# Double-solenoid directional valve, size 6

**Who needs it**
Builders of power units and machine tools need an electrically switched oil valve that sends a cylinder out or back, or holds it. It has three positions. All ports are shut in the middle, which it must take when power fails.

**Volume and cost**
- 50,000 a year
- Factory cost €35 or less

**Must fit**
- ISO 4401-03 mounting face; customer's M5 class 10.9 screws at 9 Nm
- EN 175301-803 form A connector on each coil
- Manifold stations 50 mm apart
- Length up to 230 mm, height up to 95 mm, mass up to 2.2 kg

**Performance**
- Standard pressure steps: 315 bar at P, A and B; 160 bar at T
- 50 L/min
- In the middle, under 100 ml/min lost from P at 315 bar, with 40 cSt oil
- 220 V AC ±10%, 50 Hz; either coil may stay on all day, never both
- Holding draw up to 45 VA at 220 V
- Shifts within 50 ms, 10,000 cycles an hour
- Mineral oil filtered to 20 µm, -20 to 70 °C; IP65

**In service**
- Can be shifted by hand without power
- Coils change without opening the oil circuit
- A light shows which coil is live
- The installer chooses the cable's direction; the plug can't be connected wrongly
- Exposed metal is earthed
- Ships with two short leads per coil for bench testing; the installer's earthed cable replaces them

**Who makes it**
A mid-sized hydraulics firm with machining, grinding, heat treatment, assembly and test rigs. Its suppliers offer plastics and rubber moulding, all common castings and forgings, extrusion, sintering, sheet and wire work, plating, coil winding and electronics assembly.

The designer's answer:

**What the oil asks for**

The brief wants 50 L/min. I size for 60, which is 1,000 cm³/s, and keep every oil way at 35 mm² or more. The speed then stays below 29 m/s. A 7 mm port hole gives 38 mm² and stays inside the ISO pattern.

A pilot-operated valve would shift this flow easily, but it needs a second spool stage and more height and cost. I let the magnets push the spool directly, and accept that flow force will be the hard part.

Next, a dry magnet or a wet one? A dry one needs a seal on its push pin. With 160 bar in the tank line, a 3.53 mm pin is pushed back with 9.8 mm² × 16 MPa = 157 N. I expect a mean pull of about 34 N at the start of the stroke, so the dry magnet loses. The armature runs in oil inside a pressure tube, with tank pressure all round it.

Rectified current would pull more smoothly. It also needs a bridge in each plug, and the current dies away slowly through the diodes and delays the return. Plain AC is quicker and cheaper, so AC it is.

**Spool and centring**

A 12 mm spool that opens by 1 mm gives π × 12 × 1 = 38 mm². A 10 mm spool would need 1.2 mm, and so a longer magnet stroke. I add 2 mm of overlap, which makes the stroke 3 mm each way.

Only the close fit seals. Spool and bore are measured and paired to 6 to 10 µm on the diameter. At 10 µm, 315 bar and 40 cSt, with the spool lying to one side, an edge leaks about 27 ml/min. Two edges take 53 ml/min from P. The spool is 16MnCr5, turned, case-hardened and ground, because it cycles 10,000 times an hour in oil that is only filtered to 20 µm.

Two springs that meet at the spool would give no force at the centre. At 7.6 N/mm together, 5 N of friction would leave the spool 0.66 mm off. Instead each spring presses a washer onto a shoulder in the body, and the spool lies between the washers. It must then overcome 4 mm × 3.8 N/mm = 15 N before it leaves the middle. At full stroke the spring gives 27 N.

The spool's outer shanks are thick, 9.5 mm, to turn the return jet along the bore and cancel its pull. The ring round them still has 42 mm².

**An iron body with a way over the top**

Drilled from bar, this body would need cross holes, plugs and undercut chambers. At 50,000 a year a cored sand casting in GJL-300 serves the cost aim better. It is milled, honed and painted. It asks for corner radii of 2.2 mm in the cores and machined metering edges at A and B.

The chambers run T, B, P, A, T. A bridge leads both tank chambers to the port. Return oil enters only one of them, so the two ends could differ in pressure. Each bar of difference pushes the 113 mm² spool with 11 N, and 2.4 bar would beat the return spring. A cored arch, 14 × 5 mm, therefore joins the tank chambers directly over the spool.

The bolt pattern sets the width. The outer counterbores reach 21 mm from the middle, so 45 mm leaves 1.5 mm of iron beside them. The port seats push the valve off its manifold with 13.6 kN (three of 123 mm² at 315 bar, one at 160). Four M5 screws at 9 Nm hold with about 36 kN.

**A tube that is magnetic only where it helps**

The tube is 22 mm outside and 18.5 inside. At 160 bar that gives 16 × 20.25 / 3.5 = 93 MPa. A non-magnetic tube all along would put 1.75 mm of dead gap between yoke and armature. I use magnetic 430 steel for pole and tube, with a 19 mm ring of 304 round the working gap. Laser welds join them. Tube and ring are reamed as one after their weld, so the armature crosses no step.

At 220 V and 2,620 turns the peak flux is 220 / (4.44 × 50 × 2,620) = 0.38 mWb, or 1.6 T in the armature. The yoke's two legs, 2.7 × 40 mm each, carry 1.75 T, so the yoke is wound from grain-oriented strip. Slits in pole, armature and yoke break the eddy currents. A copper shading ring in the pole face keeps some pull when the current crosses zero.

A 3 mm brass pin in the tube's closed end gives the manual shift. An O-ring round it, kept in place by a pressed bush, seals it, and its tip is recessed by 1 mm.

**Coil and plug**

The winding sits on a glass-filled nylon bobbin inside the yoke, and BMC is moulded over everything. Without the plug's pedestal the coil is 43 mm high, and 43.7 mm at its widest. It clears the manifold by 1.5 mm and stays narrower than the body. A moulded nut holds it on the tube, so it comes off without touching the oil circuit. The casing stands 0.3 mm off the body, so that the yoke seats on the pole's flange and is earthed there.

The plug's clear polycarbonate housing is there to show a lamp on a small board; the model has the board only. Its contact carrier snaps in at any of four positions, which sets the cable's direction. The carrier has three blade slots and one blind side, so a wrongly turned plug stops on a blade. The earth blade is 1.5 mm longer and connects first.

Blades, earth tabs, contacts, washers, shading ring and nameplate are stamped. Terminal cages are sawn from bar and broached. Nuts, bobbin, carrier and housing are injection-moulded, with draft. The gasket is die-cut and the grommet moulded. O-rings, screws, the centre screws' nylon seals, thread inserts, grooved pins and the glands' steel washers are bought.

**Putting it together**

1. Weld ring to tube and ream. Fit the override's ring, bush and pin and the armature with its push pin, then weld on the pole with its brazed shading ring.
2. Wind and tape the bobbin, solder the blades, slide on the yoke, weld the earth blade, solder its tab to it and to the thread insert, and mould the casing.
3. Insert the paired spool, washers and springs, and screw in both tubes.
4. Fit coils and nuts with their rings.
5. Wire the carriers, snap them into the housings and screw on the plugs.
6. Test on the rig's own port seals, then fit nameplate and port rings.

**Check against the brief**

- Mounting face and connectors: met, drawn to the standards; the face has no locating pin.
- Size: met, 208 × 45 × 85.5 mm with the cables leading outward. A gland turned sideways reaches 36.8 mm from the middle and crosses into the next station.
- Mass: met, 1.9 kg.
- Pressure: the tube's 93 MPa leaves a margin above 2 on a yield of 205 MPa. I estimate 130 MPa in the body's cored corners with all ports at their limits, against 300 MPa strength. A proof test must confirm both. Endurance isn't shown: pulsing from 0 to 130 MPa is ±65 about a mean of 65, and GJL-300 stands about ±75 with no mean at all. The corners need larger radii, thicker walls or a stronger iron, and the tube's welds a fatigue sum, before release. The tube's screw joint falls short too: 327 mm² × 16 MPa = 5.2 kN lifts it, and 20 Nm clamps it with about 5 kN, so the torque must rise.
- Flow: not shown, and to be tested. At 60 L/min and 315 bar I estimate 55 N of flow force as the spool opens, plus 23 N of spring, against a mean pull of 55 N. Even 50 L/min takes 46 + 23 = 69 N, and at -10% mains the pull drops to about 45 N. Whether the half-wave peaks and the spool's momentum carry it over this hump has to be calculated through the stroke; if not, the coil must pull harder or the spool be reshaped. This is the design's weakest point.
- Middle position: met at rest, with 2 mm of overlap at each edge. The return when power fails is to be tested at full flow; I estimate that the flow holds the open spool with 14 N, against 27 N of spring.
- Leakage: met by calculation, 53 ml/min; hotter, thinner oil leaks more.
- Holding draw: 220 × 0.175 = 38.5 VA, met by calculation.
- Shift time, cycle rate, mains tolerance and all-day heating: to be tested. I estimate 33 ms at -10% mains.
- Oil temperature and IP65: to be tested. The coil and nut rings are squeezed 20%, the plug gasket 15%.
- Manual shift: met, but only with a tool, as the pin's tip lies 1 mm deep in a 5.9 mm hole and goes up to 6.5 mm further in. With a 6 mm pin each bar would add 2.8 N to the spring's 27 N, so at 160 bar no hand would move it. The pin is therefore 3 mm thick. At 160 bar and full flow it takes 7.1 mm² × 16 MPa + 78 N of flow force and spring, about 190 N before the seal's friction, a hard push with a blunt tool up to 5.5 mm wide.
- Coil change: met, but the coil needs 71 mm of travel.
- Light and test leads: the leads are met, two per coil. The light isn't yet, as the lamps aren't drawn on their boards; each board must get one.
- Cable direction: met on a single valve, in four positions, though with both plugs turned inward only 29 mm is left between the glands. Missed sideways on 50 mm stations, where the gland would hit the next valve's plug. Question to the buyer: will outward and inward do there?
- Safe plugging: met against a turned plug, missed against a swap, as the two coils' plugs are alike. That would send the cylinder the wrong way, so each plug must be tied to its own end of the body by a strap too short to reach the other coil. How it holds the plug has to be worked out: it must serve all four cable directions, let the plug lift off its blades and stay on when the cable is changed. The model below still lacks the straps, and they must be in it before release.
- Earthing: met for tubes and body, through yoke and pole, once the installer's earthed cable is on. Met at the plugs' centre screws too, which would otherwise only be insulated from the live parts: a tab in the casing joins each screw's thread insert to the earth blade. The test leads have no earth core, as the brief asks for two per coil. On a rig the earthed manifold earths the body. For a loose valve the box must also hold one green-yellow lead, not in the model yet, to be fitted before the mains is connected: an M5 × 45 screw and a nut, through a bolt hole, clamp its eyelet to the bare mounting face.
- Cost: not costed. The cored body, plain AC coils and moulded nuts serve it, but whether they reach €35 stays open until suppliers have quoted for 50,000 a year.

One more price of AC: if the spool jams, the coil keeps drawing about 0.6 A, which is 0.6² × 130 Ω = 47 W in the copper alone. The machine's fuse must catch that. One shared with other loads would let 0.6 A pass until the coil burns, so each coil needs its own slow fuse in the machine's cabinet, and the valve's instructions call for it. Its rating has to be set by two tests: it must blow before a jammed spool burns the coil, and hold at 10,000 cycles an hour.

design.py (build123d, millimetres) builds the pieces and their assembly, and ends with product, the parts list, where each made piece names the folder of its shop programs. Its other words: bodies: what moves as one, the first standing still; joins: how the copies of a body hold; joints: a tree, each at 0 in the pose drawn; after: joints that move first; stops: copies that meet at the end of a range; followers: pushed along until they touch; springs: their two ends; order: each copy with the way it comes from, and how far; show: about six seconds of the product at work; stands: false if it is held, hung or bolted down; mounted: what a wall, door or bench holds; along: threaded on before the wire is fixed; part_of: the larger machine; yearly: how many are made in a year; spec: the ratings, loads, sizes and flows of such a product; harnesses: wires and cables with their ends, holds and runs, cut to length; tolerances: datums, sizes and fits that matter, by piece. Part 1 of 2:

FILE: design.py
"""Size 6 hydraulic directional valve: 4/3, closed centre, two wet-pin solenoids for 220 V AC."""
from math import radians, tan

from build123d import *


DRAFT = 0.6  # of moulded walls
SLOPE = 2 * tan(radians(DRAFT))  # what a drafted width loses in a millimetre
DRILL_POINT = 140

# Body
BODY_L, BODY_W, BODY_H, BODY_CHAMFER = 70, 45, 46, 0.5
END_X, AXIS_Z = BODY_L / 2, BODY_H / 2
BOLTS = [(20.25, -15.5), (-20.25, -16.25), (-20.25, 16.25), (20.25, 15.5)]  # ISO 4401-03, F1 to F4
BOLT_D, BOLT_HEAD_D, BOLT_HEAD_DEPTH = 5.5, 9.5, 9  # for M5 x 45
PORTS = {"P": (-1.25, 10.4), "A": (7.55, 0), "T": (-1.25, -10.4), "B": (-9.95, 0)}  # ISO 4401-03
PORT_D, PORT_DEPTH, PORT_SEAT_D, PORT_SEAT_DEPTH = 7, 10, 12.5, 1.4
PORT_RING = (9.25, 1.78)
PANEL_L, PANEL_H, PANEL_Z, PANEL_DEPTH, PANEL_R = 39.5, 10, 10, 1, 1.5  # recess for the port marks
BORE_D, CHAMBER_D, CHAMBER_W, CHAMBER_PITCH = 12, 18, 5, 9.5
EDGE_D, EDGE_W = 15, 7  # machined metering edges of chambers A and B
LOBE_W, LOBE_Z, CORE_R = 8, 9.5, 2.2  # cored ways from the chambers down to the ports
BRIDGE_X, BRIDGE_R, BRIDGE_W, BRIDGE_H, BRIDGE_Z = 9.25, 10.5, 4.8, 8.5, 9  # tank bridge round A and B
TANK_X, TANK_W, TANK_FOOT_W = BRIDGE_X + BRIDGE_R, 5, 9  # tank chambers
ARCH_W, ARCH_RISE, ARCH_R = 14, 15.5, 6  # cored way over the spool from one tank chamber to the other
SEAT_X = 24  # where the spring washers seat
NOSE_D, NOSE_PITCH, NOSE_TAP_DEPTH = 20, 1, 9.5  # M20 x 1
POLE_RING, POLE_RING_SEAT_D, POLE_RING_SEAT_W = (17.17, 1.78), 20.4, 2.4
PEG_D, PEG_L, PEG_DROP, PEG_HOLE_D, PEG_HOLE_DEPTH = 5, 2.5, 17.5, BOLT_D, 3.5  # keeps a coil from turning

# Nameplate, on grooved pins ISO 8746
PLATE_L, PLATE_W, PLATE_TAB_L, PLATE_TAB_W, PLATE_T = 61.5, 22, 31, 41, 0.5
PLATE_R, PLATE_NOTCH_R, PLATE_HOLE_D = 1.2, 4.75, 2.3
RIVETS = [(-28.3, -8.6), (28.3, 8.6)]
RIVET_D, RIVET_L, RIVET_HEAD_D, RIVET_HEAD_H, RIVET_HOLE_DEPTH = 2, 5, 3.5, 1.2, 6

# Spool and centring
STROKE, OVERLAP = 3, 2
LAND_D, LAND_W, FIT_BAND = BORE_D - 0.006, EDGE_W + 2 * OVERLAP, 0.004  # air-gauged and paired with its bore to 6 to 10 um
SPOOL_NECK_D, SPOOL_FILLET, STEM_D, STEM_L, STEM_CHAMFER = 7.5, 0.5, 5, 5, 0.5
# Thick shanks turn the return jet along the bore, which cancels its pull: about 55 N of flow force are left at 60 l/min and 315 bar.
SHANK_D, SHANK_FILLET = 9.5, 1
BALANCE_W, BALANCE_D, BALANCE_PITCH = 1, 11.2, 5  # two grooves in each land
WASHER_D, WASHER_BORE, WASHER_T, WASHER_NOTCH_D, WASHER_NOTCH_R, WASHER_NOTCHES = 14.5, 5.4, 1, 4.5, 7, 4
SPRING_D, SPRING_WIRE, SPRING_COILS, SPRING_L, SPRING_FREE = 12, 1.1, 3, 13, 17  # 3.8 N/mm, 15 N fitted

# Pole tube, measured outward from the body's end face
NOSE_L, POLE_NECK_D, POLE_FLANGE_D, POLE_FLANGE_T = 8, 17.6, 25, 2.5
POLE_SEAM, POLE_FACE, POLE_SLIT_W, POLE_SLIT_DEPTH = 8, 19, 0.6, 10  # the slit breaks the eddy currents
WASHER_ROOM_D, WASHER_ROOM_DEPTH, SPRING_ROOM_D, POLE_BORE = 16, 1.5, 12.5, 4.5
SPRING_FLOOR = SEAT_X + WASHER_T + SPRING_L - END_X
SHADING_D, SHADING_W, SHADING_T, SHADING_GROOVE_W, SHADING_GROOVE_DEPTH = 13.5, 1, 1, 1.1, 1.3  # ring and braze stay under the face
TUBE_D, TUBE_BORE, TURNED_BORE, SPIGOT_D, LEAD_IN = 22, 18.5, 18.2, 18.45, 0.4  # 93 MPa of hoop stress at 160 bar
GAP_RING_L = 19  # a non-magnetic ring of cold-drawn tube round the working gap
TUBE_SEAM, TUBE_REAMED_TO, TUBE_FLOOR, TUBE_END = POLE_SEAM + GAP_RING_L, 50, 51, 68.5
ARMATURE_D, ARMATURE_L, ARMATURE_SLOT_W, ARMATURE_SLOT_DEPTH = TUBE_BORE - 0.15, 24, 1.5, 5.5
ARMATURE_AT = POLE_FACE + STROKE
PIN_HOLE_D, PIN_GRIP, PIN_D, PIN_CHAMFER = 3.5, 6, 3.53, 0.5  # the pin is pressed home on the hole's flat floor
PIN_AT = SEAT_X + STEM_L
PIN_L = END_X + ARMATURE_AT + PIN_GRIP - PIN_AT
END_RELIEF_D, END_RELIEF_FROM, END_THREAD_FROM, END_THREAD_TO = 19.8, 53.5, 56, 64
END_TIP_D, END_FLATS, END_BORE = 16, 14, 5.9
OVERRIDE_D, OVERRIDE_L, OVERRIDE_HEAD_D, OVERRIDE_HEAD_T = 3, 16.5, 9, 1.5  # thin, as tank pressure pushes it out
OVERRIDE_HOLE_D, OVERRIDE_LAND_FROM, OVERRIDE_LAND_TO = 3.05, 56.8, 60.5  # the pin's tip stays outside this land
OVERRIDE_RING, OVERRIDE_RING_AT = (2.9, 1.78), 4.6
BUSH_D, BUSH_BORE, BUSH_L = END_BORE + 0.03, 3.2, 3  # pressed in, it keeps the ring in place
ARMATURE_FLOAT = TUBE_FLOOR - OVERRIDE_HEAD_T - ARMATURE_AT - ARMATURE_L  # room behind the armature
OVERRIDE_TRAVEL = ARMATURE_FLOAT + STROKE

# Coil: x runs outward along the axis from the body's end face
COIL_L, COIL_W, COIL_TOP_W, COIL_R = 46, 43, 43.7, 1
PLUG_AT, PEDESTAL_W, PEDESTAL_TOP, PEDESTAL_R, PEDESTAL_FILLET = 16.5, 29.5, 31, 1.5, 0.6
COIL_BORE, COIL_RECESS_D = TUBE_D + 0.1, POLE_FLANGE_D + 0.4
COIL_GAP = 0.3  # the casing stands off the body, so that the yoke seats on the pole's flange and earths the tube
COIL_RING, COIL_RING_SEAT_D, COIL_RING_ROOM = (25, 1.5), 29, 1.2  # seals the coil to the body
YOKE_AT, YOKE_L, YOKE_W, YOKE_H, YOKE_BUILD, YOKE_R = POLE_FLANGE_T, 42.2, 40.4, 40, 2.7, 1
YOKE_SLIT, YOKE_SLIT_Y, WINDOW_W = 1.5, -5, YOKE_W - 2 * YOKE_BUILD  # the slit lies beside the earth blade
BOBBIN_AT, BOBBIN_L = YOKE_AT + YOKE_BUILD, YOKE_L - 2 * YOKE_BUILD
BOBBIN_D, BARREL_D, FLANGE_T, FLANGE_ROOT_T = 36, 24.1, 1, 1.1
POCKET_L, POCKET_W, POCKET_TOP, LUG_W = 3.1, 3.6, 26, 5  # a pocket for each live blade, on a lug of the flange
POCKET_X = BOBBIN_AT + FLANGE_T - POCKET_L / 2
# Mean pull when hot: 34 N open, 55 N where the lands open, 120 N closed; each half wave peaks at about twice that.
TURNS, WIRE_D, WINDING_D, TAPE_T = 2620, 0.2, 32.4, 0.1
TAIL_D, TAIL_FEET = 0.5, (8, 11.5)  # start and finish of the wire, twisted five-fold
VOLTS, HOLDING_AMPS = 220, 0.175  # 0.6 A at switch-on; each coil's slow fuse is in the machine's cabinet
BLADE_W, BLADE_T, BLADE_PITCH, BLADE_OUT, EARTH_LEAD = 6.3, 0.8, 18, 11.5, 1.5  # EN 175301-803 form A
BLADE_TIP, BLADE_HOLE_D, BLADE_HOLE_Z, BLADE_BEND_R = 1, 2.5, 26.5, 0.8
BLADE_FOOT, BLADE_FOOT_W, BLADE_ARM_TOP = 22.6, 1.4, 28.5
BLADE_TOP, EARTH_FOOT_L = PEDESTAL_TOP + BLADE_OUT, PLUG_AT - BLADE_PITCH / 2 - YOKE_AT
EARTH_TAB_W, EARTH_TAB_Z, EARTH_TAB_DROP = 6, 24.2, 2.4
INSERT_D, INSERT_L = 4, 8  # M3

# Coil nut
NUT_L, NUT_D, NUT_COLLAR_D, NUT_COLLAR_L, NUT_RIB_TO, NUT_END_D, NUT_RIBS = 23, 29.5, 28.5, 6.3, 19.5, 23.5, 64
NUT_THREAD_D, NUT_PITCH, NUT_THREAD_FROM, NUT_THREAD_TO = 22, 1.5, 9.5, 20  # M22 x 1.5
NUT_BORE, NUT_HOLE_D, NUT_RING, NUT_RING_SEAT_D, NUT_RING_SEAT_DEPTH = 22.4, 17, (21.5, 1.5), 25.6, 1.2

# Plug: x points to the gland, z = 0 at the housing's rim
GASKET_W, GASKET_T, GASKET_SQUEEZED = 28.5, 2, 1.7
GASKET_SLOT_L, GASKET_SLOT_W, GASKET_HOLE_D = 8, 3, 4
PLUG_W, PLUG_H, PLUG_R, PLUG_ROOF, PLUG_CROWN_W = 27.6, 28.8, 1.5, 1, 8.5
PLUG_INSIDE, PLUG_WALL = 24.9, 1.5
PLUG_RIB_W, PLUG_RIB_PROUD = 1.2, 0.5
KEEPER_W, KEEPER_AT, KEEPER_Z = 1.1, 14.6, 20.4  # corner ribs that hold the board down
LABELS, LABEL_DEPTH = [(18, 13.5, 18.5), (13, 5.5, 6.5)], 0.3  # width, height, middle
SCREW_D, SCREW_L, SCREW_HOLE_D, SCREW_WELL_D, SCREW_SEAT_Z, SCREW_WASHER_T = 3, 35, 3.4, 7.4, 26.7, 0.5
NECK_D, NECK_Z, NECK_END = 21.4, 17.8, 29
NECK_GROOVES, NECK_GROOVE_PITCH, NECK_GROOVE_W, NECK_GROOVE_DEPTH = 9, 1.5, 0.8, 0.3
GLAND_THREAD_D, GLAND_PITCH, NECK_THREAD_FROM = 18.6, 1.41, 19.5  # Pg 11
NECK_FLOOR, NECK_HOLE_D = 15, 12
GROMMET_D, GROMMET_L, GROMMET_SQUEEZED = 17, 6, 4.8
GROMMET_BORE, GROMMET_GRIP, GROMMET_MOUTH = 3, 3, 9
TEAR_D, TEAR_W, TEAR_DEPTH = 6.5, 1, 3.8  # the middle tears out for a three-core cable
GLAND_WASHER = (10, 16, 0.5)  # DIN 988
GLAND_SHANK_L, GLAND_HEAD_L, GLAND_FLATS, GLAND_CORNERS_D, GLAND_BORE = 12, 4.5, 19, 21.4, 13
GLAND_FLUTE_W, GLAND_FLUTE_DEPTH = 4.4, 0.3
CARRIER_W, CARRIER_H, CARRIER_R = 24.6, 19, 0.8
FACE_T, POST_D, POST_TOP = 1.5, 6, SCREW_SEAT_Z - PLUG_WALL
SLOT_L, SLOT_W, SLOT_FLARE = 6.9, 1.3, 12  # three slots; the fourth side is blind, so that the plug goes on one way only
CELL_L, CELL_W, CORNER_CELL_W, MIDDLE_CELL_W, WEB_T = 7.2, 3.8, 4.6, 8.8, 2.4
CHANNEL_W, CHANNEL_BACK, TROUGH_W, PRY_W, PRY_DEPTH = 5.4, 4, 8, 3.5, 3
BARB_W, BARB_Z, BARB_H, CATCH_DEPTH = 6, 1.8, 0.37, 0.25  # each wall of the housing has a catch
CONTACT_T, FORK_W, FORK_NOSE, FORK_ROOT, FORK_GAP, FORK_SLOT, FORK_ROOM = 0.8, 4, 3.2, 11.8, 0.65, 2, 0.15
SHOULDER_Z, TONGUE_W, TAG_W, TAG_TOP, EARTH_TAG_TOP = 13.4, 2.6, 1.2, 21, 14.5
TERMINAL_IN, TAG_IN = 0.7, 4.1  # from the blade toward the centre screw
CAGE_W, CAGE_H, CAGE_WINDOW, CAGE_FLOOR, CAGE_ROOF = 5, 5.2, 2.8, 1, 2.7  # takes 0.34 to 1.5 mm2
CLAMP_D, CLAMP_L, CLAMPED_WIRE = 2.5, 5, 0.3  # M2.5
LEAD_WIRE, LEAD_INSIDE = "AWG22 blue", 25
BOARD_W, BOARD_FRONT, BOARD_T, BOARD_NOTCH_D, BOARD_HOLE_D, BOARD_WAIST = 23.2, 1.8, 1, 6.4, 1.6, 6.6
POLES = [(0, -BLADE_PITCH / 2, -90), (0, BLADE_PITCH / 2, 90), (-BLADE_PITCH / 2, 0, 180)]  # 1, 2, earth: x, y, turn
TAGS = [(0, side * (BLADE_PITCH / 2 - TAG_IN)) for side in (-1, 1)]

UP = (Align.CENTER, Align.CENTER, Align.MIN)
DOWN = (Align.CENTER, Align.CENTER, Align.MAX)


def half_section(points):
    """The half section of a round piece, from (diameter, length) points."""
    return Polygon(*[(d / 2, z) for d, z in points], align=None)


def drilled(d, depth):
    """A blind hole down from z = 0, with the drill's point."""
    with BuildPart() as hole:
        with BuildSketch(Plane.XZ):
            half_section([(0, 0), (d, 0), (d, -depth), (0, -depth - d / 2 / tan(radians(DRILL_POINT / 2)))])
        revolve()
    return hole.part


def chamber(x, width, foot, foot_w):
    """A cored ring round the spool, with a way down to the point foot (y, z)."""
    with BuildPart() as room:
        with BuildSketch(Plane.YZ.offset(x)):
            with Locations((0, AXIS_Z)):
                Circle(CHAMBER_D / 2)
            SlotArc(Edge.make_line((0, AXIS_Z), foot), foot_w)
        extrude(amount=width / 2, both=True)
        fillet(room.edges().filter_by(Plane.YZ), CORE_R)
    return room.part


def tank_arch():
    """It keeps both ends of the spool at one pressure, so that the return flow can't hold it open."""
    with BuildPart() as arch:
        with BuildSketch(Plane.XZ), Locations((0, AXIS_Z)):
            RectangleRounded(2 * TANK_X + TANK_W, 2 * ARCH_RISE + TANK_W, ARCH_R + TANK_W / 2)
            RectangleRounded(2 * TANK_X - TANK_W, 2 * ARCH_RISE - TANK_W, ARCH_R - TANK_W / 2, mode=Mode.SUBTRACT)
            Rectangle(BODY_L, BODY_H, align=(Align.CENTER, Align.MAX), mode=Mode.SUBTRACT)
        extrude(amount=ARCH_W / 2, both=True)
        fillet([edge for edge in arch.edges().filter_by(Plane.XZ) if edge.center().Z > AXIS_Z + 1], CORE_R)
    return arch.part


def galleries():
    """The cored chambers T, B, P, A, T, and the bridge and the arch between the tank chambers."""
    with BuildPart() as core:
        with BuildSketch(Plane.XY.offset(BRIDGE_Z)):
            SlotCenterToCenter(2 * BRIDGE_X, 2 * BRIDGE_R + BRIDGE_W)
            SlotCenterToCenter(2 * BRIDGE_X, 2 * BRIDGE_R - BRIDGE_W, mode=Mode.SUBTRACT)
            Rectangle(BODY_L, BODY_W, align=(Align.CENTER, Align.MIN), mode=Mode.SUBTRACT)
        extrude(amount=BRIDGE_H / 2, both=True)
        fillet([edge for edge in core.edges().filter_by(Plane.XY) if edge.center().Y < -1], CORE_R)
        add(chamber(0, CHAMBER_W, (PORTS["P"][1], LOBE_Z), LOBE_W))
        for side in (-1, 1):
            add(chamber(side * CHAMBER_PITCH, CHAMBER_W, (0, LOBE_Z), LOBE_W))
            add(chamber(side * TANK_X, TANK_W, (0, BRIDGE_Z), TANK_FOOT_W))
        add(tank_arch())
    return core.part


def panel_recess():
    with BuildPart() as recess:
        with BuildSketch(Plane.XZ.offset(BODY_W / 2)):
            with Locations((PORTS["T"][0], PANEL_Z)):
                RectangleRounded(PANEL_L, PANEL_H, PANEL_R)
        extrude(amount=-PANEL_DEPTH, taper=15)
    return recess.part


def make_body():
    depth, core_d = END_X - SEAT_X, NOSE_D - NOSE_PITCH
    with BuildPart() as end_bore:
        with BuildSketch(Plane.XZ):
            half_section([(0, 0), (POLE_RING_SEAT_D + 2 * LEAD_IN, 0), (POLE_RING_SEAT_D, -LEAD_IN),
                          (POLE_RING_SEAT_D, -POLE_RING_SEAT_W), (NOSE_D, -POLE_RING_SEAT_W), (NOSE_D, -NOSE_TAP_DEPTH),
                          (core_d, -NOSE_TAP_DEPTH), (core_d, -depth), (BORE_D + 2 * LEAD_IN, -depth), (BORE_D, -depth - LEAD_IN),
                          (0, -depth - LEAD_IN)])
        revolve()
        with Locations((PEG_DROP, 0)):
            add(drilled(PEG_HOLE_D, PEG_HOLE_DEPTH))
    with BuildPart() as body:
        Box(BODY_L, BODY_W, BODY_H, align=UP)
        chamfer(body.edges(), BODY_CHAMFER)
        add([panel_recess(), galleries()], mode=Mode.SUBTRACT)
        with Locations(on_axis(0)):
            Cylinder(BORE_D / 2, BODY_L, mode=Mode.SUBTRACT)
        with Locations(on_axis(-CHAMBER_PITCH), on_axis(CHAMBER_PITCH)):
            Cylinder(EDGE_D / 2, EDGE_W, mode=Mode.SUBTRACT)
        with Locations(*both(on_axis(END_X))):
            add(end_bore.part, mode=Mode.SUBTRACT)
        with Locations(*[Pos(x, y) * Rot(180, 0, 0) for x, y in PORTS.values()]):
            add(drilled(PORT_D, PORT_DEPTH), mode=Mode.SUBTRACT)
            Cylinder(PORT_SEAT_D / 2, PORT_SEAT_DEPTH, align=DOWN, mode=Mode.SUBTRACT)
        with Locations(*[(x, y, BODY_H) for x, y in BOLTS]):
            CounterBoreHole(BOLT_D / 2, BOLT_HEAD_D / 2, BOLT_HEAD_DEPTH)
        with Locations(*[(x, y, BODY_H) for x, y in RIVETS]):
            add(drilled(RIVET_D, RIVET_HOLE_DEPTH), mode=Mode.SUBTRACT)
    return body.part


def cornered(corners):
    """A flat outline from (x, y, corner radius) points."""
    with BuildSketch() as outline:
        Polygon(*[corner[:2] for corner in corners], align=None)
        for x, y, r in corners:
            if r:
                fillet(outline.vertices().sort_by_distance((x, y, 0))[0], r)
    return outline.sketch


def mirrored(right):
    """The corners of an outline that is symmetric about y, from those of its right half."""
    return right + [(-x, y, r) for x, y, r in reversed(right)]


PLATE_CORNER = [(PLATE_L / 2, PLATE_W / 2, PLATE_R), (PLATE_TAB_L / 2, PLATE_W / 2, PLATE_NOTCH_R),
                (PLATE_TAB_L / 2, PLATE_TAB_W / 2, PLATE_R)]
PLATE_OUTLINE = mirrored([(x, -y, r) for x, y, r in reversed(PLATE_CORNER)] + PLATE_CORNER)


def make_nameplate():
    with BuildPart() as plate:
        with BuildSketch():
            add(cornered(PLATE_OUTLINE))
            with Locations(*RIVETS):
                Circle(PLATE_HOLE_D / 2, mode=Mode.SUBTRACT)
        extrude(amount=PLATE_T)
    return plate.part


def make_spool():
    with BuildPart() as spool:
        Cylinder(STEM_D / 2, 2 * (SEAT_X + STEM_L))
        chamfer(spool.edges().filter_by(GeomType.CIRCLE), STEM_CHAMFER)
        Cylinder(SPOOL_NECK_D / 2, 2 * CHAMBER_PITCH)
        with Locations(Rot(0, 0, 0), Rot(180, 0, 0)), Locations((0, 0, CHAMBER_PITCH)):
            Cylinder(SHANK_D / 2, SEAT_X - CHAMBER_PITCH, align=UP)
            Cylinder(LAND_D / 2, LAND_W)
            with Locations((0, 0, -BALANCE_PITCH / 2), (0, 0, BALANCE_PITCH / 2)):
                Cylinder(LAND_D, BALANCE_W, mode=Mode.SUBTRACT)
                Cylinder(BALANCE_D / 2, BALANCE_W)
        for d, radius in [(SPOOL_NECK_D, SPOOL_FILLET), (SHANK_D, SHANK_FILLET)]:
            fillet([edge for edge in spool.edges().filter_by(GeomType.CIRCLE)
                    if abs(2 * edge.radius - d) < 0.01 and abs(edge.center().Z) < SEAT_X - 1], radius)
    return spool.part


def make_spring_washer():
    with BuildPart() as washer:
        with BuildSketch():
            Circle(WASHER_D / 2)
            Circle(WASHER_BORE / 2, mode=Mode.SUBTRACT)
            with PolarLocations(WASHER_NOTCH_R, WASHER_NOTCHES, start_angle=45):  # oil passes here
                Circle(WASHER_NOTCH_D / 2, mode=Mode.SUBTRACT)
        extrude(amount=WASHER_T)
    return washer.part


def make_ring(bore, outside, length):
    with BuildPart() as ring:
        Cylinder(outside / 2, length, align=UP)
        Hole(bore / 2)
    return ring.part


def make_centring_spring():
    return make_ring(SPRING_D - 2 * SPRING_WIRE, SPRING_D, SPRING_L)


POLE_NOSE = [(NOSE_D - 1.4 * NOSE_PITCH, -NOSE_L), (NOSE_D, -NOSE_L + 0.7 * NOSE_PITCH), (NOSE_D, -POLE_RING_SEAT_W),
             (POLE_NECK_D, -POLE_RING_SEAT_W), (POLE_NECK_D, 0), (POLE_FLANGE_D, 0)]
POLE_SHANK = [(POLE_FLANGE_D, POLE_FLANGE_T), (TUBE_D, POLE_FLANGE_T), (TUBE_D, POLE_SEAM), (SPIGOT_D, POLE_SEAM),
              (SPIGOT_D, POLE_FACE - LEAD_IN), (SPIGOT_D - 2 * LEAD_IN, POLE_FACE)]
POLE_POCKET = [(POLE_BORE, SPRING_FLOOR), (SPRING_ROOM_D, SPRING_FLOOR), (SPRING_ROOM_D, WASHER_ROOM_DEPTH - NOSE_L),
               (WASHER_ROOM_D, WASHER_ROOM_DEPTH - NOSE_L), (WASHER_ROOM_D, -NOSE_L)]


def make_pole():
    with BuildPart() as pole:
        with BuildSketch(Plane.XZ):
            half_section(POLE_NOSE + POLE_SHANK + [(POLE_BORE, POLE_FACE)] + POLE_POCKET)
        revolve()
        with Locations((0, 0, POLE_FACE - SHADING_GROOVE_DEPTH)):
            add(make_ring(SHADING_D - SHADING_GROOVE_W, SHADING_D + SHADING_GROOVE_W, SHADING_GROOVE_DEPTH), mode=Mode.SUBTRACT)
        with Locations((0, 0, POLE_FACE)):
            Box(POLE_SLIT_W, TUBE_D, POLE_SLIT_DEPTH, align=DOWN, mode=Mode.SUBTRACT)
    return pole.part


def make_shading_ring():
    return make_ring(SHADING_D - SHADING_W, SHADING_D + SHADING_W, SHADING_T)


def make_gap_ring():
    return make_ring(TUBE_BORE, TUBE_D, GAP_RING_L)


END_RELIEF = [(TUBE_D, END_RELIEF_FROM), (END_RELIEF_D, END_RELIEF_FROM), (END_RELIEF_D, END_THREAD_FROM), (NUT_THREAD_D, END_THREAD_FROM)]
END_TIP = [(NUT_THREAD_D, END_THREAD_TO - 1), (NUT_THREAD_D - 2, END_THREAD_TO), (END_TIP_D, END_THREAD_TO),
           (END_TIP_D, TUBE_END - LEAD_IN), (END_TIP_D - 2 * LEAD_IN, TUBE_END)]


def make_pressure_tube():
    """The magnetic part of the tube, with its closed end."""
    with BuildPart() as tube:
        with BuildSketch(Plane.XZ):
            half_section([(TUBE_D, TUBE_SEAM), *END_RELIEF, *END_TIP, (END_BORE, TUBE_END), (END_BORE, OVERRIDE_LAND_TO),
                          (OVERRIDE_HOLE_D, OVERRIDE_LAND_TO), (OVERRIDE_HOLE_D, OVERRIDE_LAND_FROM),
                          (END_BORE, OVERRIDE_LAND_FROM), (END_BORE, TUBE_FLOOR + LEAD_IN),
                          (END_BORE + 2 * LEAD_IN, TUBE_FLOOR), (TURNED_BORE, TUBE_FLOOR), (TURNED_BORE, TUBE_REAMED_TO),
                          (TUBE_BORE, TUBE_REAMED_TO), (TUBE_BORE, TUBE_SEAM)])
        revolve()
        with Locations((0, 0, END_THREAD_TO)), PolarLocations(END_FLATS / 2, 6):  # hexagon for a socket, 20 Nm
            Box(END_TIP_D, END_TIP_D, END_TIP_D, align=(Align.MIN, Align.CENTER, Align.MIN), mode=Mode.SUBTRACT)
    return tube.part


def make_armature():
    with BuildPart() as armature:
        Cylinder(ARMATURE_D / 2, ARMATURE_L, align=UP)
        chamfer(armature.edges().filter_by(GeomType.CIRCLE), LEAD_IN)
        with PolarLocations(ARMATURE_D / 2, 2):  # the slots pass oil and break the eddy currents
            Box(2 * ARMATURE_SLOT_DEPTH, ARMATURE_SLOT_W, ARMATURE_L, align=UP, mode=Mode.SUBTRACT)
        with Locations(Rot(180, 0, 0)):
            CounterSinkHole(PIN_HOLE_D / 2, PIN_HOLE_D / 2 + LEAD_IN, PIN_GRIP, 90)
    return armature.part


def make_push_pin():
    with BuildPart() as pin:
        Cylinder(PIN_D / 2, PIN_L, align=UP)
        chamfer(pin.edges().filter_by(GeomType.CIRCLE), PIN_CHAMFER)
    return pin.part


def make_override_pin():
    with BuildPart() as pin:
        Cylinder(OVERRIDE_D / 2, OVERRIDE_L, align=UP)
        chamfer(pin.edges().sort_by(Axis.Z)[-1], LEAD_IN)
        Cylinder(OVERRIDE_HEAD_D / 2, OVERRIDE_HEAD_T, align=DOWN)
    return pin.part


def make_override_bush():
    return make_ring(BUSH_BORE, BUSH_D, BUSH_L)


def yoke_frame():
    """The yoke as wound and slit, before it is bored."""
    with BuildPart() as frame:
        with BuildSketch(), Locations((YOKE_AT + YOKE_L / 2, 0)):
            RectangleRounded(YOKE_L, YOKE_W, YOKE_R + YOKE_BUILD)
            RectangleRounded(BOBBIN_L, WINDOW_W, YOKE_R, mode=Mode.SUBTRACT)
        extrude(amount=YOKE_H / 2, both=True)
        with Locations((COIL_L / 2, YOKE_SLIT_Y, COIL_BORE / 3)):  # breaks the eddy currents round the tube
            Box(COIL_L, YOKE_SLIT, YOKE_H, align=UP, mode=Mode.SUBTRACT)
    return frame.part


def make_yoke():
    with BuildPart() as yoke:
        add(yoke_frame())
        with BuildSketch(Plane.YZ):
            Circle(COIL_BORE / 2)
        extrude(amount=COIL_L, mode=Mode.SUBTRACT)
    return yoke.part


def between_flanges(bore, outside):
    """A ring that fills the bobbin from flange to flange."""
    with BuildPart() as ring:
        with BuildSketch():
            low, high = [FLANGE_ROOT_T - (FLANGE_ROOT_T - FLANGE_T) * (d - BARREL_D) / (BOBBIN_D - BARREL_D) for d in (bore, outside)]
            Polygon((BOBBIN_AT + low, bore / 2), (BOBBIN_AT + BOBBIN_L - low, bore / 2),
                    (BOBBIN_AT + BOBBIN_L - high, outside / 2), (BOBBIN_AT + high, outside / 2), align=None)
        revolve(axis=Axis.X)
    return ring.part


def tails():
    """The wire's ends rise to the blades in grooves of the flange; they are drawn square"""
    with BuildPart() as ends:
        for side, foot in zip((-1, 1), TAIL_FEET):
            with Locations((BOBBIN_AT + FLANGE_ROOT_T - TAIL_D / 2, side * (BLADE_PITCH + BLADE_T + TAIL_D) / 2, foot)):
                Box(TAIL_D, TAIL_D, BLADE_ARM_TOP - foot, align=UP)
    return ends.part


def make_bobbin():
    middle, mouth = BOBBIN_AT + BOBBIN_L / 2, COIL_BORE + SLOPE * BOBBIN_L / 2
    with BuildPart() as bobbin:
        with BuildSketch(Plane.YZ.offset(BOBBIN_AT)):
            Circle(BOBBIN_D / 2)
        extrude(amount=BOBBIN_L)
        with BuildSketch(), Locations((middle, 0)):  # flats that fit the yoke's window
            RectangleRounded(BOBBIN_L, WINDOW_W, YOKE_R)
        extrude(amount=BOBBIN_D, both=True, mode=Mode.INTERSECT)
        with BuildSketch():
            Polygon((BOBBIN_AT, 0), (BOBBIN_AT + BOBBIN_L, 0), (BOBBIN_AT + BOBBIN_L, mouth / 2), (middle, COIL_BORE / 2),
                    (BOBBIN_AT, mouth / 2), align=None)
        revolve(axis=Axis.X, mode=Mode.SUBTRACT)
        with BuildSketch(Plane.YZ.offset(YOKE_AT)):  # ribs shut the yoke's slits to the resin
            with Locations((YOKE_SLIT_Y, WINDING_D / 4)):
                Rectangle(YOKE_SLIT, WINDING_D / 2)
            Circle(COIL_BORE / 2, mode=Mode.SUBTRACT)
        extrude(amount=YOKE_L)
        add(between_flanges(BARREL_D, BOBBIN_D), mode=Mode.SUBTRACT)
        with BuildSketch(Plane.YZ.offset(BOBBIN_AT)), Locations((0, YOKE_H / 2)), GridLocations(BLADE_PITCH, 0, 2, 1):
            Trapezoid(LUG_W, (YOKE_H - BARREL_D) / 2, 88, align=(Align.CENTER, Align.MAX))
        extrude(amount=FLANGE_T)
        with BuildSketch(Plane.XY.offset(YOKE_H / 2)), Locations((POCKET_X, 0)), GridLocations(0, BLADE_PITCH, 1, 2):
            Rectangle(POCKET_L, POCKET_W)
        extrude(amount=POCKET_TOP - YOKE_H / 2, taper=DRAFT)
        with Locations((POCKET_X, 0, BLADE_FOOT)), GridLocations(0, BLADE_PITCH, 1, 2):
            Box(BLADE_FOOT_W, BLADE_T, POCKET_TOP, align=UP, mode=Mode.SUBTRACT)
        add(tails(), mode=Mode.SUBTRACT)
    return bobbin.part


def make_winding():
    with BuildPart() as winding:
        add([between_flanges(BARREL_D, WINDING_D), tails()])
    return winding.part


def make_coil_tape():
    return between_flanges(WINDING_D, WINDING_D + 2 * TAPE_T)


BLADE_OUTLINE = [(POCKET_X - BLADE_FOOT_W / 2, BLADE_FOOT, 0), (POCKET_X + BLADE_FOOT_W / 2, BLADE_FOOT, 0),
                 (POCKET_X + BLADE_FOOT_W / 2, POCKET_TOP, 0), (PLUG_AT + BLADE_W / 2, POCKET_TOP, BLADE_TIP),
                 (PLUG_AT + BLADE_W / 2, BLADE_TOP, BLADE_TIP), (PLUG_AT - BLADE_W / 2, BLADE_TOP, BLADE_TIP),
                 (PLUG_AT - BLADE_W / 2, BLADE_ARM_TOP, BLADE_TIP), (POCKET_X - BLADE_FOOT_W / 2, BLADE_ARM_TOP, BLADE_TIP)]


def make_blade():
    with BuildPart() as blade:
        with BuildSketch(Plane.XZ):
            add(cornered(BLADE_OUTLINE))
        extrude(amount=BLADE_T / 2, both=True)
    return blade.part


def earth_outline(foot):
    return mirrored([(BLADE_W / 2, foot, 0), (BLADE_W / 2, BLADE_TOP + EARTH_LEAD, BLADE_TIP)])


def make_earth_blade():
    bend_top = YOKE_H / 2 + BLADE_T + BLADE_BEND_R
    with BuildPart() as blade:
        with BuildSketch(Plane.YZ):
            add(cornered(earth_outline(bend_top)))
            with Locations((0, BLADE_HOLE_Z)):  # the resin keys through it
                Circle(BLADE_HOLE_D / 2, mode=Mode.SUBTRACT)
        extrude(amount=BLADE_T / 2, both=True)
        revolve(blade.faces().sort_by(Axis.Z)[0], Axis((-BLADE_T / 2 - BLADE_BEND_R, 0, bend_top), (0, 1, 0)), 90)
        extrude(blade.faces().sort_by(Axis.X)[0], amount=EARTH_FOOT_L - BLADE_T / 2 - BLADE_BEND_R)
    return blade.part


def make_earth_tab():
    """It ties the thread insert, and with it the plug's centre screw, to the earth blade."""
    reach, end = (BLADE_PITCH - BLADE_T) / 2, EARTH_TAB_W / 2
    with BuildPart() as tab:
        with BuildSketch(Plane.XZ):
            add(cornered([(-reach, -EARTH_TAB_DROP, 0), (BLADE_T - reach, -EARTH_TAB_DROP, 0), (BLADE_T - reach, 0, BLADE_T / 2),
                          (end, 0, 0), (end, BLADE_T, 0), (-reach, BLADE_T, 1.5 * BLADE_T)]))
        extrude(amount=EARTH_TAB_W / 2, both=True)
        Hole(INSERT_D / 2)
    return tab.part


LIVE_BLADES, EARTH_BLADE = [Pos(0, y) for _, y, _ in POLES[:2]], Pos(PLUG_AT - BLADE_PITCH / 2, 0)
EARTH_TAB = Pos(PLUG_AT, 0, EARTH_TAB_Z)


def coil_core():
    """All that the casing is moulded over."""
    with BuildPart() as core:
        add([make_yoke(), make_bobbin(), make_winding(), make_coil_tape(), EARTH_BLADE * make_earth_blade(), EARTH_TAB * make_earth_tab()])
        with Locations(*LIVE_BLADES):
            add(make_blade())
        with Locations((PLUG_AT, 0, PEDESTAL_TOP)):
            Cylinder(INSERT_D / 2, INSERT_L, align=DOWN)
    return core.part


def make_coil_casing():
    half = COIL_W / 2
    with BuildPart() as casing:
        with BuildSketch(Plane.YZ.offset(COIL_GAP)):
            Trapezoid(COIL_TOP_W, COIL_W, 90 - DRAFT, rotation=180)
        extrude(amount=COIL_L - COIL_GAP)
        fillet(casing.edges(), COIL_R)
        with BuildSketch(Plane.XY.offset(half)), Locations((PLUG_AT, 0)):
            RectangleRounded(PEDESTAL_W, PEDESTAL_W, PEDESTAL_R)
        extrude(amount=PEDESTAL_TOP - half, taper=1)
        fillet(casing.faces().filter_by(Plane.XY).sort_by(Axis.Z)[1].inner_wires()[0].edges(), PEDESTAL_FILLET)
        with BuildSketch(Plane.YZ.offset(COIL_GAP)), Locations((0, -PEG_DROP)):
            Circle(PEG_D / 2)
        extrude(amount=-PEG_L - COIL_GAP, taper=2)
        for d, start, length in [(COIL_RING_SEAT_D, 0, COIL_RING_ROOM), (COIL_RECESS_D, 0, YOKE_AT), (BARREL_D, YOKE_AT, YOKE_L), (COIL_BORE, 0, COIL_L)]:
            with BuildSketch(Plane.YZ.offset(start)):
                Circle(d / 2)
            extrude(amount=length, mode=Mode.SUBTRACT)
        add(coil_core(), mode=Mode.SUBTRACT)
    return casing.part


def make_coil_nut():
    with BuildPart() as nut:
        for z in (NUT_COLLAR_L, NUT_L):
            loss = SLOPE * 1.5 * (z - NUT_COLLAR_L)
            with BuildSketch(Plane.XY.offset(z)):  # each rib has a flat crest
                Polygon(*[Vector((d - loss) / 2, 0).rotate(Axis.Z, 360 * (rib + share) / NUT_RIBS) for rib in range(NUT_RIBS)
                          for d, share in [(NUT_D, -0.2), (NUT_D, 0.2), (NUT_COLLAR_D, 0.5)]], align=None)
        loft(ruled=True)
        with BuildSketch(Plane.XZ):
            half_section([(NUT_D, NUT_RIB_TO), (NUT_D, NUT_L), (NUT_END_D, NUT_L)])
        revolve(mode=Mode.SUBTRACT)
        Cone((NUT_COLLAR_D - 0.1 - SLOPE * NUT_COLLAR_L) / 2, (NUT_COLLAR_D - 0.1) / 2, NUT_COLLAR_L, align=UP)
        with BuildSketch(Plane.XZ):
            half_section([(0, 0), (NUT_RING_SEAT_D, 0), (NUT_RING_SEAT_D, NUT_RING_SEAT_DEPTH), (NUT_BORE, NUT_RING_SEAT_DEPTH),
                          (NUT_BORE - SLOPE * NUT_THREAD_FROM, NUT_THREAD_FROM), (NUT_THREAD_D, NUT_THREAD_FROM),
                          (NUT_THREAD_D, NUT_THREAD_TO), (NUT_HOLE_D, NUT_THREAD_TO), (NUT_HOLE_D + 1, NUT_L), (0, NUT_L)])
        revolve(mode=Mode.SUBTRACT)
    return nut.part


def pole_places(origin):
    """Where poles 1, 2 and earth stand about the plug's screw, with x pointing away from it."""
    return [origin * Pos(x, y) * Rot(0, 0, turn) for x, y, turn in POLES]


def terminal_places(origin):
    """Where their terminals stand, with the clamp screw toward -y."""
    return [place * Pos(-TERMINAL_IN, 0) * Rot(0, 0, turn) for place, turn in zip(pole_places(origin), (180, 0, 0))]


def make_plug_gasket():
    with BuildPart() as gasket:
        with BuildSketch():
            RectangleRounded(GASKET_W, GASKET_W, PLUG_R)
            Circle(GASKET_HOLE_D / 2, mode=Mode.SUBTRACT)
            with Locations(*pole_places(Pos())):
                SlotOverall(GASKET_SLOT_L, GASKET_SLOT_W, rotation=90, mode=Mode.SUBTRACT)
        extrude(amount=GASKET_T)
    return gasket.part


def barb(width):
    """A ridge with its crest at the origin: it leads in at 22 degrees and lets go at 45."""
    with BuildPart() as ridge:
        with BuildSketch(Plane.XZ):
            Polygon((0, 0), (-0.6, 1.5), (-0.6, -0.6), align=None)
        extrude(amount=width / 2, both=True)
    return ridge.part


def plug_room():
    """The hollow of the plug housing."""
    with BuildPart() as room:
        with BuildSketch():
            RectangleRounded(PLUG_INSIDE, PLUG_INSIDE, CARRIER_R)
        extrude(amount=PLUG_H - PLUG_WALL + PLUG_ROOF / 2, taper=DRAFT)
        with Locations((0, 0, POST_TOP)):
            Cone(SCREW_WELL_D / 2 + PLUG_WALL - 0.2, SCREW_WELL_D / 2 + PLUG_WALL, PLUG_H - POST_TOP, align=UP, mode=Mode.SUBTRACT)
        with BuildSketch(Plane.XY.offset(KEEPER_Z)), PolarLocations(KEEPER_AT, 4, start_angle=45):
            Rectangle(3, KEEPER_W, align=(Align.MIN, Align.CENTER))
        extrude(amount=PLUG_H - KEEPER_Z, taper=-DRAFT, mode=Mode.SUBTRACT)
        with Locations((0, 0, BARB_Z)), PolarLocations((PLUG_INSIDE - SLOPE * BARB_Z) / 2 + CATCH_DEPTH, 4):
            add(barb(BARB_W + 1))
    return room.part


def neck_room():
    """The thread, the grommet's seat and the cable's way in, along z from the plug's middle."""
    with BuildPart() as room:
        with BuildSketch(Plane.XZ):
            start = PLUG_INSIDE / 2 - 1
            half_section([(0, start), (NECK_HOLE_D - 0.2, start), (NECK_HOLE_D, NECK_FLOOR), (GROMMET_D - 0.2, NECK_FLOOR),
                          (GROMMET_D, NECK_THREAD_FROM), (GLAND_THREAD_D, NECK_THREAD_FROM), (GLAND_THREAD_D, NECK_END), (0, NECK_END)])
        revolve()
    return room.part


def make_plug_housing():
    with BuildPart() as neck:
        with Locations((0, 0, NECK_END)):
            Cylinder(NECK_D / 2, NECK_END - PLUG_INSIDE / 2, align=DOWN)
        with BuildSketch(Plane.XZ):
            with Locations(*[(NECK_D / 2, NECK_END - (n + 1) * NECK_GROOVE_PITCH) for n in range(NECK_GROOVES)]):
                Polygon((-NECK_GROOVE_DEPTH, 0), (0, -NECK_GROOVE_W / 2), (0, NECK_GROOVE_W / 2), align=None)
        revolve(mode=Mode.SUBTRACT)
    with BuildPart() as roof:
        with BuildSketch(Plane.XY.offset(PLUG_H)):
            Rectangle(PLUG_W + 2, PLUG_W + 2)
        with BuildSketch(Plane.XY.offset(PLUG_H + PLUG_ROOF)):
            Rectangle(PLUG_CROWN_W, PLUG_CROWN_W)
        loft()
        Box(PLUG_W + 2, PLUG_W + 2, PLUG_H, align=UP)
    with BuildPart() as housing:
        for amount in (-NECK_Z, PLUG_H + PLUG_ROOF - NECK_Z):
            with BuildSketch(Plane.XY.offset(NECK_Z)):
                RectangleRounded(PLUG_W, PLUG_W, PLUG_R)
            extrude(amount=amount, taper=DRAFT)
        for side in (Plane.XZ, Plane.XZ.reverse()):  # label fields
            with BuildSketch(side.offset(PLUG_W / 2 - LABEL_DEPTH)):
                for width, height, z in LABELS:
                    with Locations((0, z * side.y_dir.Z)):
                        RectangleRounded(width, height, PLUG_R)
            extrude(amount=1, mode=Mode.SUBTRACT)
        with BuildSketch(Plane.XY.offset(NECK_Z)):  # a rib on each side
            Rectangle(PLUG_RIB_W, PLUG_W + 2 * PLUG_RIB_PROUD)
        extrude(amount=PLUG_H + PLUG_ROOF - NECK_Z, taper=DRAFT)
        add(roof.part, mode=Mode.INTERSECT)
        with Locations(in_neck(0)):
            add(neck.part)
            add(neck_room(), mode=Mode.SUBTRACT)
        add(plug_room(), mode=Mode.SUBTRACT)
        with Locations((0, 0, PLUG_H + PLUG_ROOF)):
            CounterBoreHole(SCREW_HOLE_D / 2, SCREW_WELL_D / 2, PLUG_H + PLUG_ROOF - SCREW_SEAT_Z)
    return housing.part


def make_contact_carrier():
    cell_at, tag_at = BLADE_PITCH / 2 - TERMINAL_IN, TAG_IN + TAG_W / 2
    with BuildPart() as carrier:
        for amount in (-BARB_Z, CARRIER_H - BARB_Z):
            with BuildSketch(Plane.XY.offset(BARB_Z)):
                RectangleRounded(CARRIER_W, CARRIER_W, CARRIER_R)
            extrude(amount=amount, taper=DRAFT)
        with Locations((0, 0, BARB_Z)), PolarLocations(CARRIER_W / 2 + BARB_H, 2, start_angle=90):
            add(barb(BARB_W))
        with BuildSketch(Plane.XY.offset(FACE_T)):  # cells behind the closed face
            Rectangle(MIDDLE_CELL_W, MIDDLE_CELL_W)
            Rectangle(POST_D + 0.6, POST_D + 0.6, rotation=45, mode=Mode.SUBTRACT)
            for angle in (0, 90):
                Rectangle(MIDDLE_CELL_W, WEB_T, rotation=angle, mode=Mode.SUBTRACT)
            with PolarLocations(cell_at, 4):
                Rectangle(CELL_W, CELL_L)
            with GridLocations(2 * cell_at, 2 * cell_at, 2, 2):
                Rectangle(CORNER_CELL_W, CORNER_CELL_W)
        with BuildSketch(Plane.XY.offset(FACE_T)), Locations(*pole_places(Pos())):  # grooves for the forks
            Rectangle(FORK_W + 2 * FORK_ROOM, CONTACT_T + 0.1)
        with BuildSketch(Plane.XY.offset(FORK_ROOT)), Locations(*pole_places(Pos())):  # and for their tags, 0.03 tight
            Rectangle(tag_at - 0.03, CONTACT_T - 0.03, align=(Align.MAX, Align.CENTER))
        with BuildSketch(Plane.XY.offset(SHOULDER_Z)):  # a channel for each terminal, and a trough for the cable
            with Locations(*terminal_places(Pos())), Locations((0, CHANNEL_BACK)):
                Rectangle(CHANNEL_W, CARRIER_W, align=(Align.CENTER, Align.MAX))
            with Locations((POST_D / 2 + 0.6, 0)):
                Rectangle(CARRIER_W, TROUGH_W, align=(Align.MIN, Align.CENTER))
        extrude(amount=CARRIER_H, taper=-DRAFT, mode=Mode.SUBTRACT)
        with BuildSketch(Plane.XY.offset(FACE_T)):
            with Locations(*pole_places(Pos())):
                Rectangle(SLOT_W, SLOT_L)
            with Locations((CARRIER_W / 2 - PRY_DEPTH, 0)):  # a screwdriver levers the carrier out here
                Rectangle(SLOT_W, PRY_W)
        extrude(amount=-FACE_T, taper=-SLOT_FLARE, mode=Mode.SUBTRACT)
        with BuildSketch(Plane.XY.offset(CARRIER_H)):
            Circle(POST_D / 2)
        extrude(amount=POST_TOP - CARRIER_H, taper=DRAFT)
        for amount in (-SHOULDER_Z, POST_TOP - SHOULDER_Z):
            with BuildSketch(Plane.XY.offset(SHOULDER_Z)):
                Circle(SCREW_HOLE_D / 2)
            extrude(amount=amount, taper=-DRAFT, mode=Mode.SUBTRACT)
    return carrier.part


def contact_outline(tag_top):
    """A fork that grips the blade, a tongue for the terminal's cage and a tag for the lamp board."""
    leg = [(FORK_SLOT / 2, FORK_ROOT, 0.5), (FORK_SLOT / 2, FORK_NOSE + 1.5, 0), (FORK_GAP / 2, FORK_NOSE + 0.3, 0),
           (FORK_GAP / 2, FORK_NOSE - 0.3, 0), (FORK_SLOT / 2, FACE_T, 0), (FORK_W / 2, FACE_T, 0.4), (FORK_W / 2, FORK_ROOT, 0)]
    tooth = FORK_W / 2 + FORK_ROOM + SLOPE * (SHOULDER_Z - FACE_T) / 2 + 0.04  # it bites into the groove's end
    outline = mirrored(leg[::-1])[::-1] + [(tooth, FORK_ROOT + 0.8, 0), (tooth, SHOULDER_Z, 0)]
    for x, width, top in [(-TERMINAL_IN, TONGUE_W, SHOULDER_Z + CAGE_H), (-TAG_IN, TAG_W, tag_top)]:
        outline += [(x + width / 2, SHOULDER_Z, 0), (x + width / 2, top, 0.4), (x - width / 2, top, 0.4), (x - width / 2, SHOULDER_Z, 0)]
    return outline[:-1] + [(-TAG_IN - TAG_W / 2, FORK_ROOT, 0.4)]


def make_contact(tag_top=TAG_TOP):
    with BuildPart() as contact:
        with BuildSketch(Plane.XZ):
            add(cornered(contact_outline(tag_top)))
        extrude(amount=CONTACT_T / 2, both=True)
    return contact.part


def make_earth_contact():
    return make_contact(EARTH_TAG_TOP)


def make_terminal_cage():
    """Its screw bears on the contact's tongue and draws the floor, at y = 0, against the wire behind it."""
    with BuildPart() as cage:
        with BuildSketch():
            with Locations((0, CAGE_FLOOR)):
                Rectangle(CAGE_W, CAGE_FLOOR + CAGE_WINDOW + CAGE_ROOF, align=(Align.CENTER, Align.MAX))
            Rectangle(CAGE_WINDOW, CAGE_WINDOW, align=(Align.CENTER, Align.MAX), mode=Mode.SUBTRACT)
        extrude(amount=CAGE_H / 2, both=True)
        with BuildSketch(Plane.XZ):
            Circle(CLAMP_D / 2)
        extrude(amount=CAGE_WINDOW + CAGE_ROOF, mode=Mode.SUBTRACT)
    return cage.part


def make_lamp_board():
    """It is cut back round the post and over the three terminals."""
    half, notch = BOARD_W / 2, BOARD_NOTCH_D / 2
    side = [(BOARD_FRONT, BOARD_WAIST, 0), (-CHANNEL_BACK, BOARD_WAIST, 1), (-CHANNEL_BACK, half, 0), (-half, half, 0), (-half, notch, 0),
            (-BOARD_WAIST, notch, 1)]
    with BuildPart() as board:
        with BuildSketch():
            add(cornered(side + [(x, -y, r) for x, y, r in reversed(side)]))
            SlotCenterPoint((half, 0), (0, 0), BOARD_NOTCH_D, mode=Mode.SUBTRACT)
            with Locations(*TAGS):
                Circle(BOARD_HOLE_D / 2, mode=Mode.SUBTRACT)
        extrude(amount=BOARD_T)
    return board.part


def make_grommet():
    with BuildPart() as grommet:
        with BuildSketch(Plane.XZ):  # a funnel leads the wires in
            half_section([(GROMMET_BORE, 0), (GROMMET_D, 0), (GROMMET_D, GROMMET_L), (GROMMET_MOUTH, GROMMET_L), (GROMMET_BORE, GROMMET_GRIP)])
            with Locations((TEAR_D / 2, 0)):
                Trapezoid(TEAR_W, TEAR_DEPTH, 86, align=(Align.CENTER, Align.MIN), mode=Mode.SUBTRACT)
        revolve()
    return grommet.part


def make_gland_nut():
    with BuildPart() as nut:
        with BuildSketch(Plane.XY.offset(GLAND_SHANK_L)):
            RegularPolygon(GLAND_FLATS / 2, 6, major_radius=False)
            Circle(GLAND_CORNERS_D / 2, mode=Mode.INTERSECT)
            with PolarLocations(GLAND_FLATS / 2, 6, start_angle=30):  # a shallow flute in each flat
                Rectangle(2 * GLAND_FLUTE_DEPTH, GLAND_FLUTE_W, mode=Mode.SUBTRACT)
        extrude(amount=GLAND_HEAD_L, taper=1)
        Cylinder(GLAND_THREAD_D / 2, GLAND_SHANK_L, align=UP)
        chamfer(nut.edges().sort_by(Axis.Z)[0], GLAND_PITCH / 2)
        with BuildSketch():
            Circle(GLAND_BORE / 2)
        extrude(amount=GLAND_SHANK_L + GLAND_HEAD_L, taper=DRAFT, mode=Mode.SUBTRACT)
    return nut.part


def make_o_ring(bore, cord):
    with BuildPart() as ring:
        Torus((bore + cord) / 2, cord / 2)
    return ring.part


def make_thread_insert():
    with BuildPart() as insert:
        Cylinder(INSERT_D / 2, INSERT_L, align=DOWN)
        Hole(SCREW_D / 2)
    return insert.part


def make_rivet():
    with BuildPart() as rivet:
        with BuildSketch(Plane.XZ):
            with BuildLine():
                TangentArc((0, RIVET_HEAD_H), (RIVET_HEAD_D / 2, 0), tangent=(1, 0))
                Polyline((RIVET_HEAD_D / 2, 0), (0, 0), (0, RIVET_HEAD_H))
            make_face()
        revolve()
        Cylinder(RIVET_D / 2, RIVET_L, align=DOWN)
        chamfer(rivet.edges().sort_by(Axis.Z)[0], 0.25)
    return rivet.part


def make_pan_screw(d, length, head_d, head_h):
    """ISO 7045."""
    with BuildPart() as screw:
        Cylinder(head_d / 2, head_h, align=UP)
        fillet(screw.edges().sort_by(Axis.Z)[-1], head_h / 2)
        with Locations((0, 0, head_h)):
            for angle in (0, 90):
                Box(d, d / 4, head_h * 0.6, rotation=(0, 0, angle), align=DOWN, mode=Mode.SUBTRACT)
        Cylinder(d / 2, length, align=DOWN)
    return screw.part


def on_axis(x):
    """Lays a round piece on the spool's axis, with its z pointing outward."""
    return Pos(x, 0, AXIS_Z) * Rot(0, 90, 0)


def in_neck(x):
    return Pos(x, 0, NECK_Z) * Rot(0, 90, 0)


def both(*places):
    """The places on the right solenoid, then those on the left one."""
    return [Rot(0, 0, turn) * place for turn in (0, 180) for place in places]


COIL = Pos(END_X, 0, AXIS_Z)
PLUG = COIL * Pos(PLUG_AT, 0, PEDESTAL_TOP + GASKET_SQUEEZED)
CONTACTS, TERMINALS = pole_places(PLUG), terminal_places(PLUG * Pos(0, 0, SHOULDER_Z + CAGE_H / 2))
CAGES = [place * Pos(0, CONTACT_T / 2 + wire) for place, wire in zip(TERMINALS, (CLAMPED_WIRE, CLAMPED_WIRE, 0))]
CLAMPS = [place * Pos(0, -CONTACT_T / 2 - CLAMP_L) * Rot(90, 0, 0) for place in TERMINALS]
GLAND_AT = NECK_FLOOR + GROMMET_SQUEEZED + GLAND_WASHER[2]

if __name__ == "__main__":
    def pair(piece, *places):
        return [place * piece for place in both(*places)]

    assembly = Compound(children=[
        Location() * make_body(),  # Body-1
        on_axis(0) * make_spool(),  # Spool-1
        Pos(0, 0, BODY_H) * make_nameplate(),  # Nameplate-1
        *[Pos(x, y, BODY_H + PLATE_T) * make_rivet() for x, y in RIVETS],  # Rivet
        *[Pos(x, y, PORT_RING[1] / 2) * make_o_ring(*PORT_RING) for x, y in PORTS.values()],  # Port ring
        *pair(make_spring_washer(), on_axis(SEAT_X)),  # Spring washer
        *pair(make_centring_spring(), on_axis(SEAT_X + WASHER_T)),  # Centring spring
        *pair(make_pole(), on_axis(END_X)),  # Pole
        *pair(make_o_ring(*POLE_RING), on_axis(END_X - POLE_RING_SEAT_W / 2)),  # Pole ring
        *pair(make_shading_ring(), on_axis(END_X + POLE_FACE - SHADING_GROOVE_DEPTH)),  # Shading ring
        *pair(make_gap_ring(), on_axis(END_X + POLE_SEAM)),  # Gap ring
        *pair(make_pressure_tube(), on_axis(END_X)),  # Pressure tube
        *pair(make_armature(), on_axis(END_X + ARMATURE_AT)),  # Armature
        *pair(make_push_pin(), on_axis(PIN_AT)),  # Push pin
        *pair(make_override_pin(), on_axis(END_X + TUBE_FLOOR)),  # Override pin
        *pair(make_o_ring(*OVERRIDE_RING), on_axis(END_X + TUBE_FLOOR + OVERRIDE_RING_AT)),  # Override ring
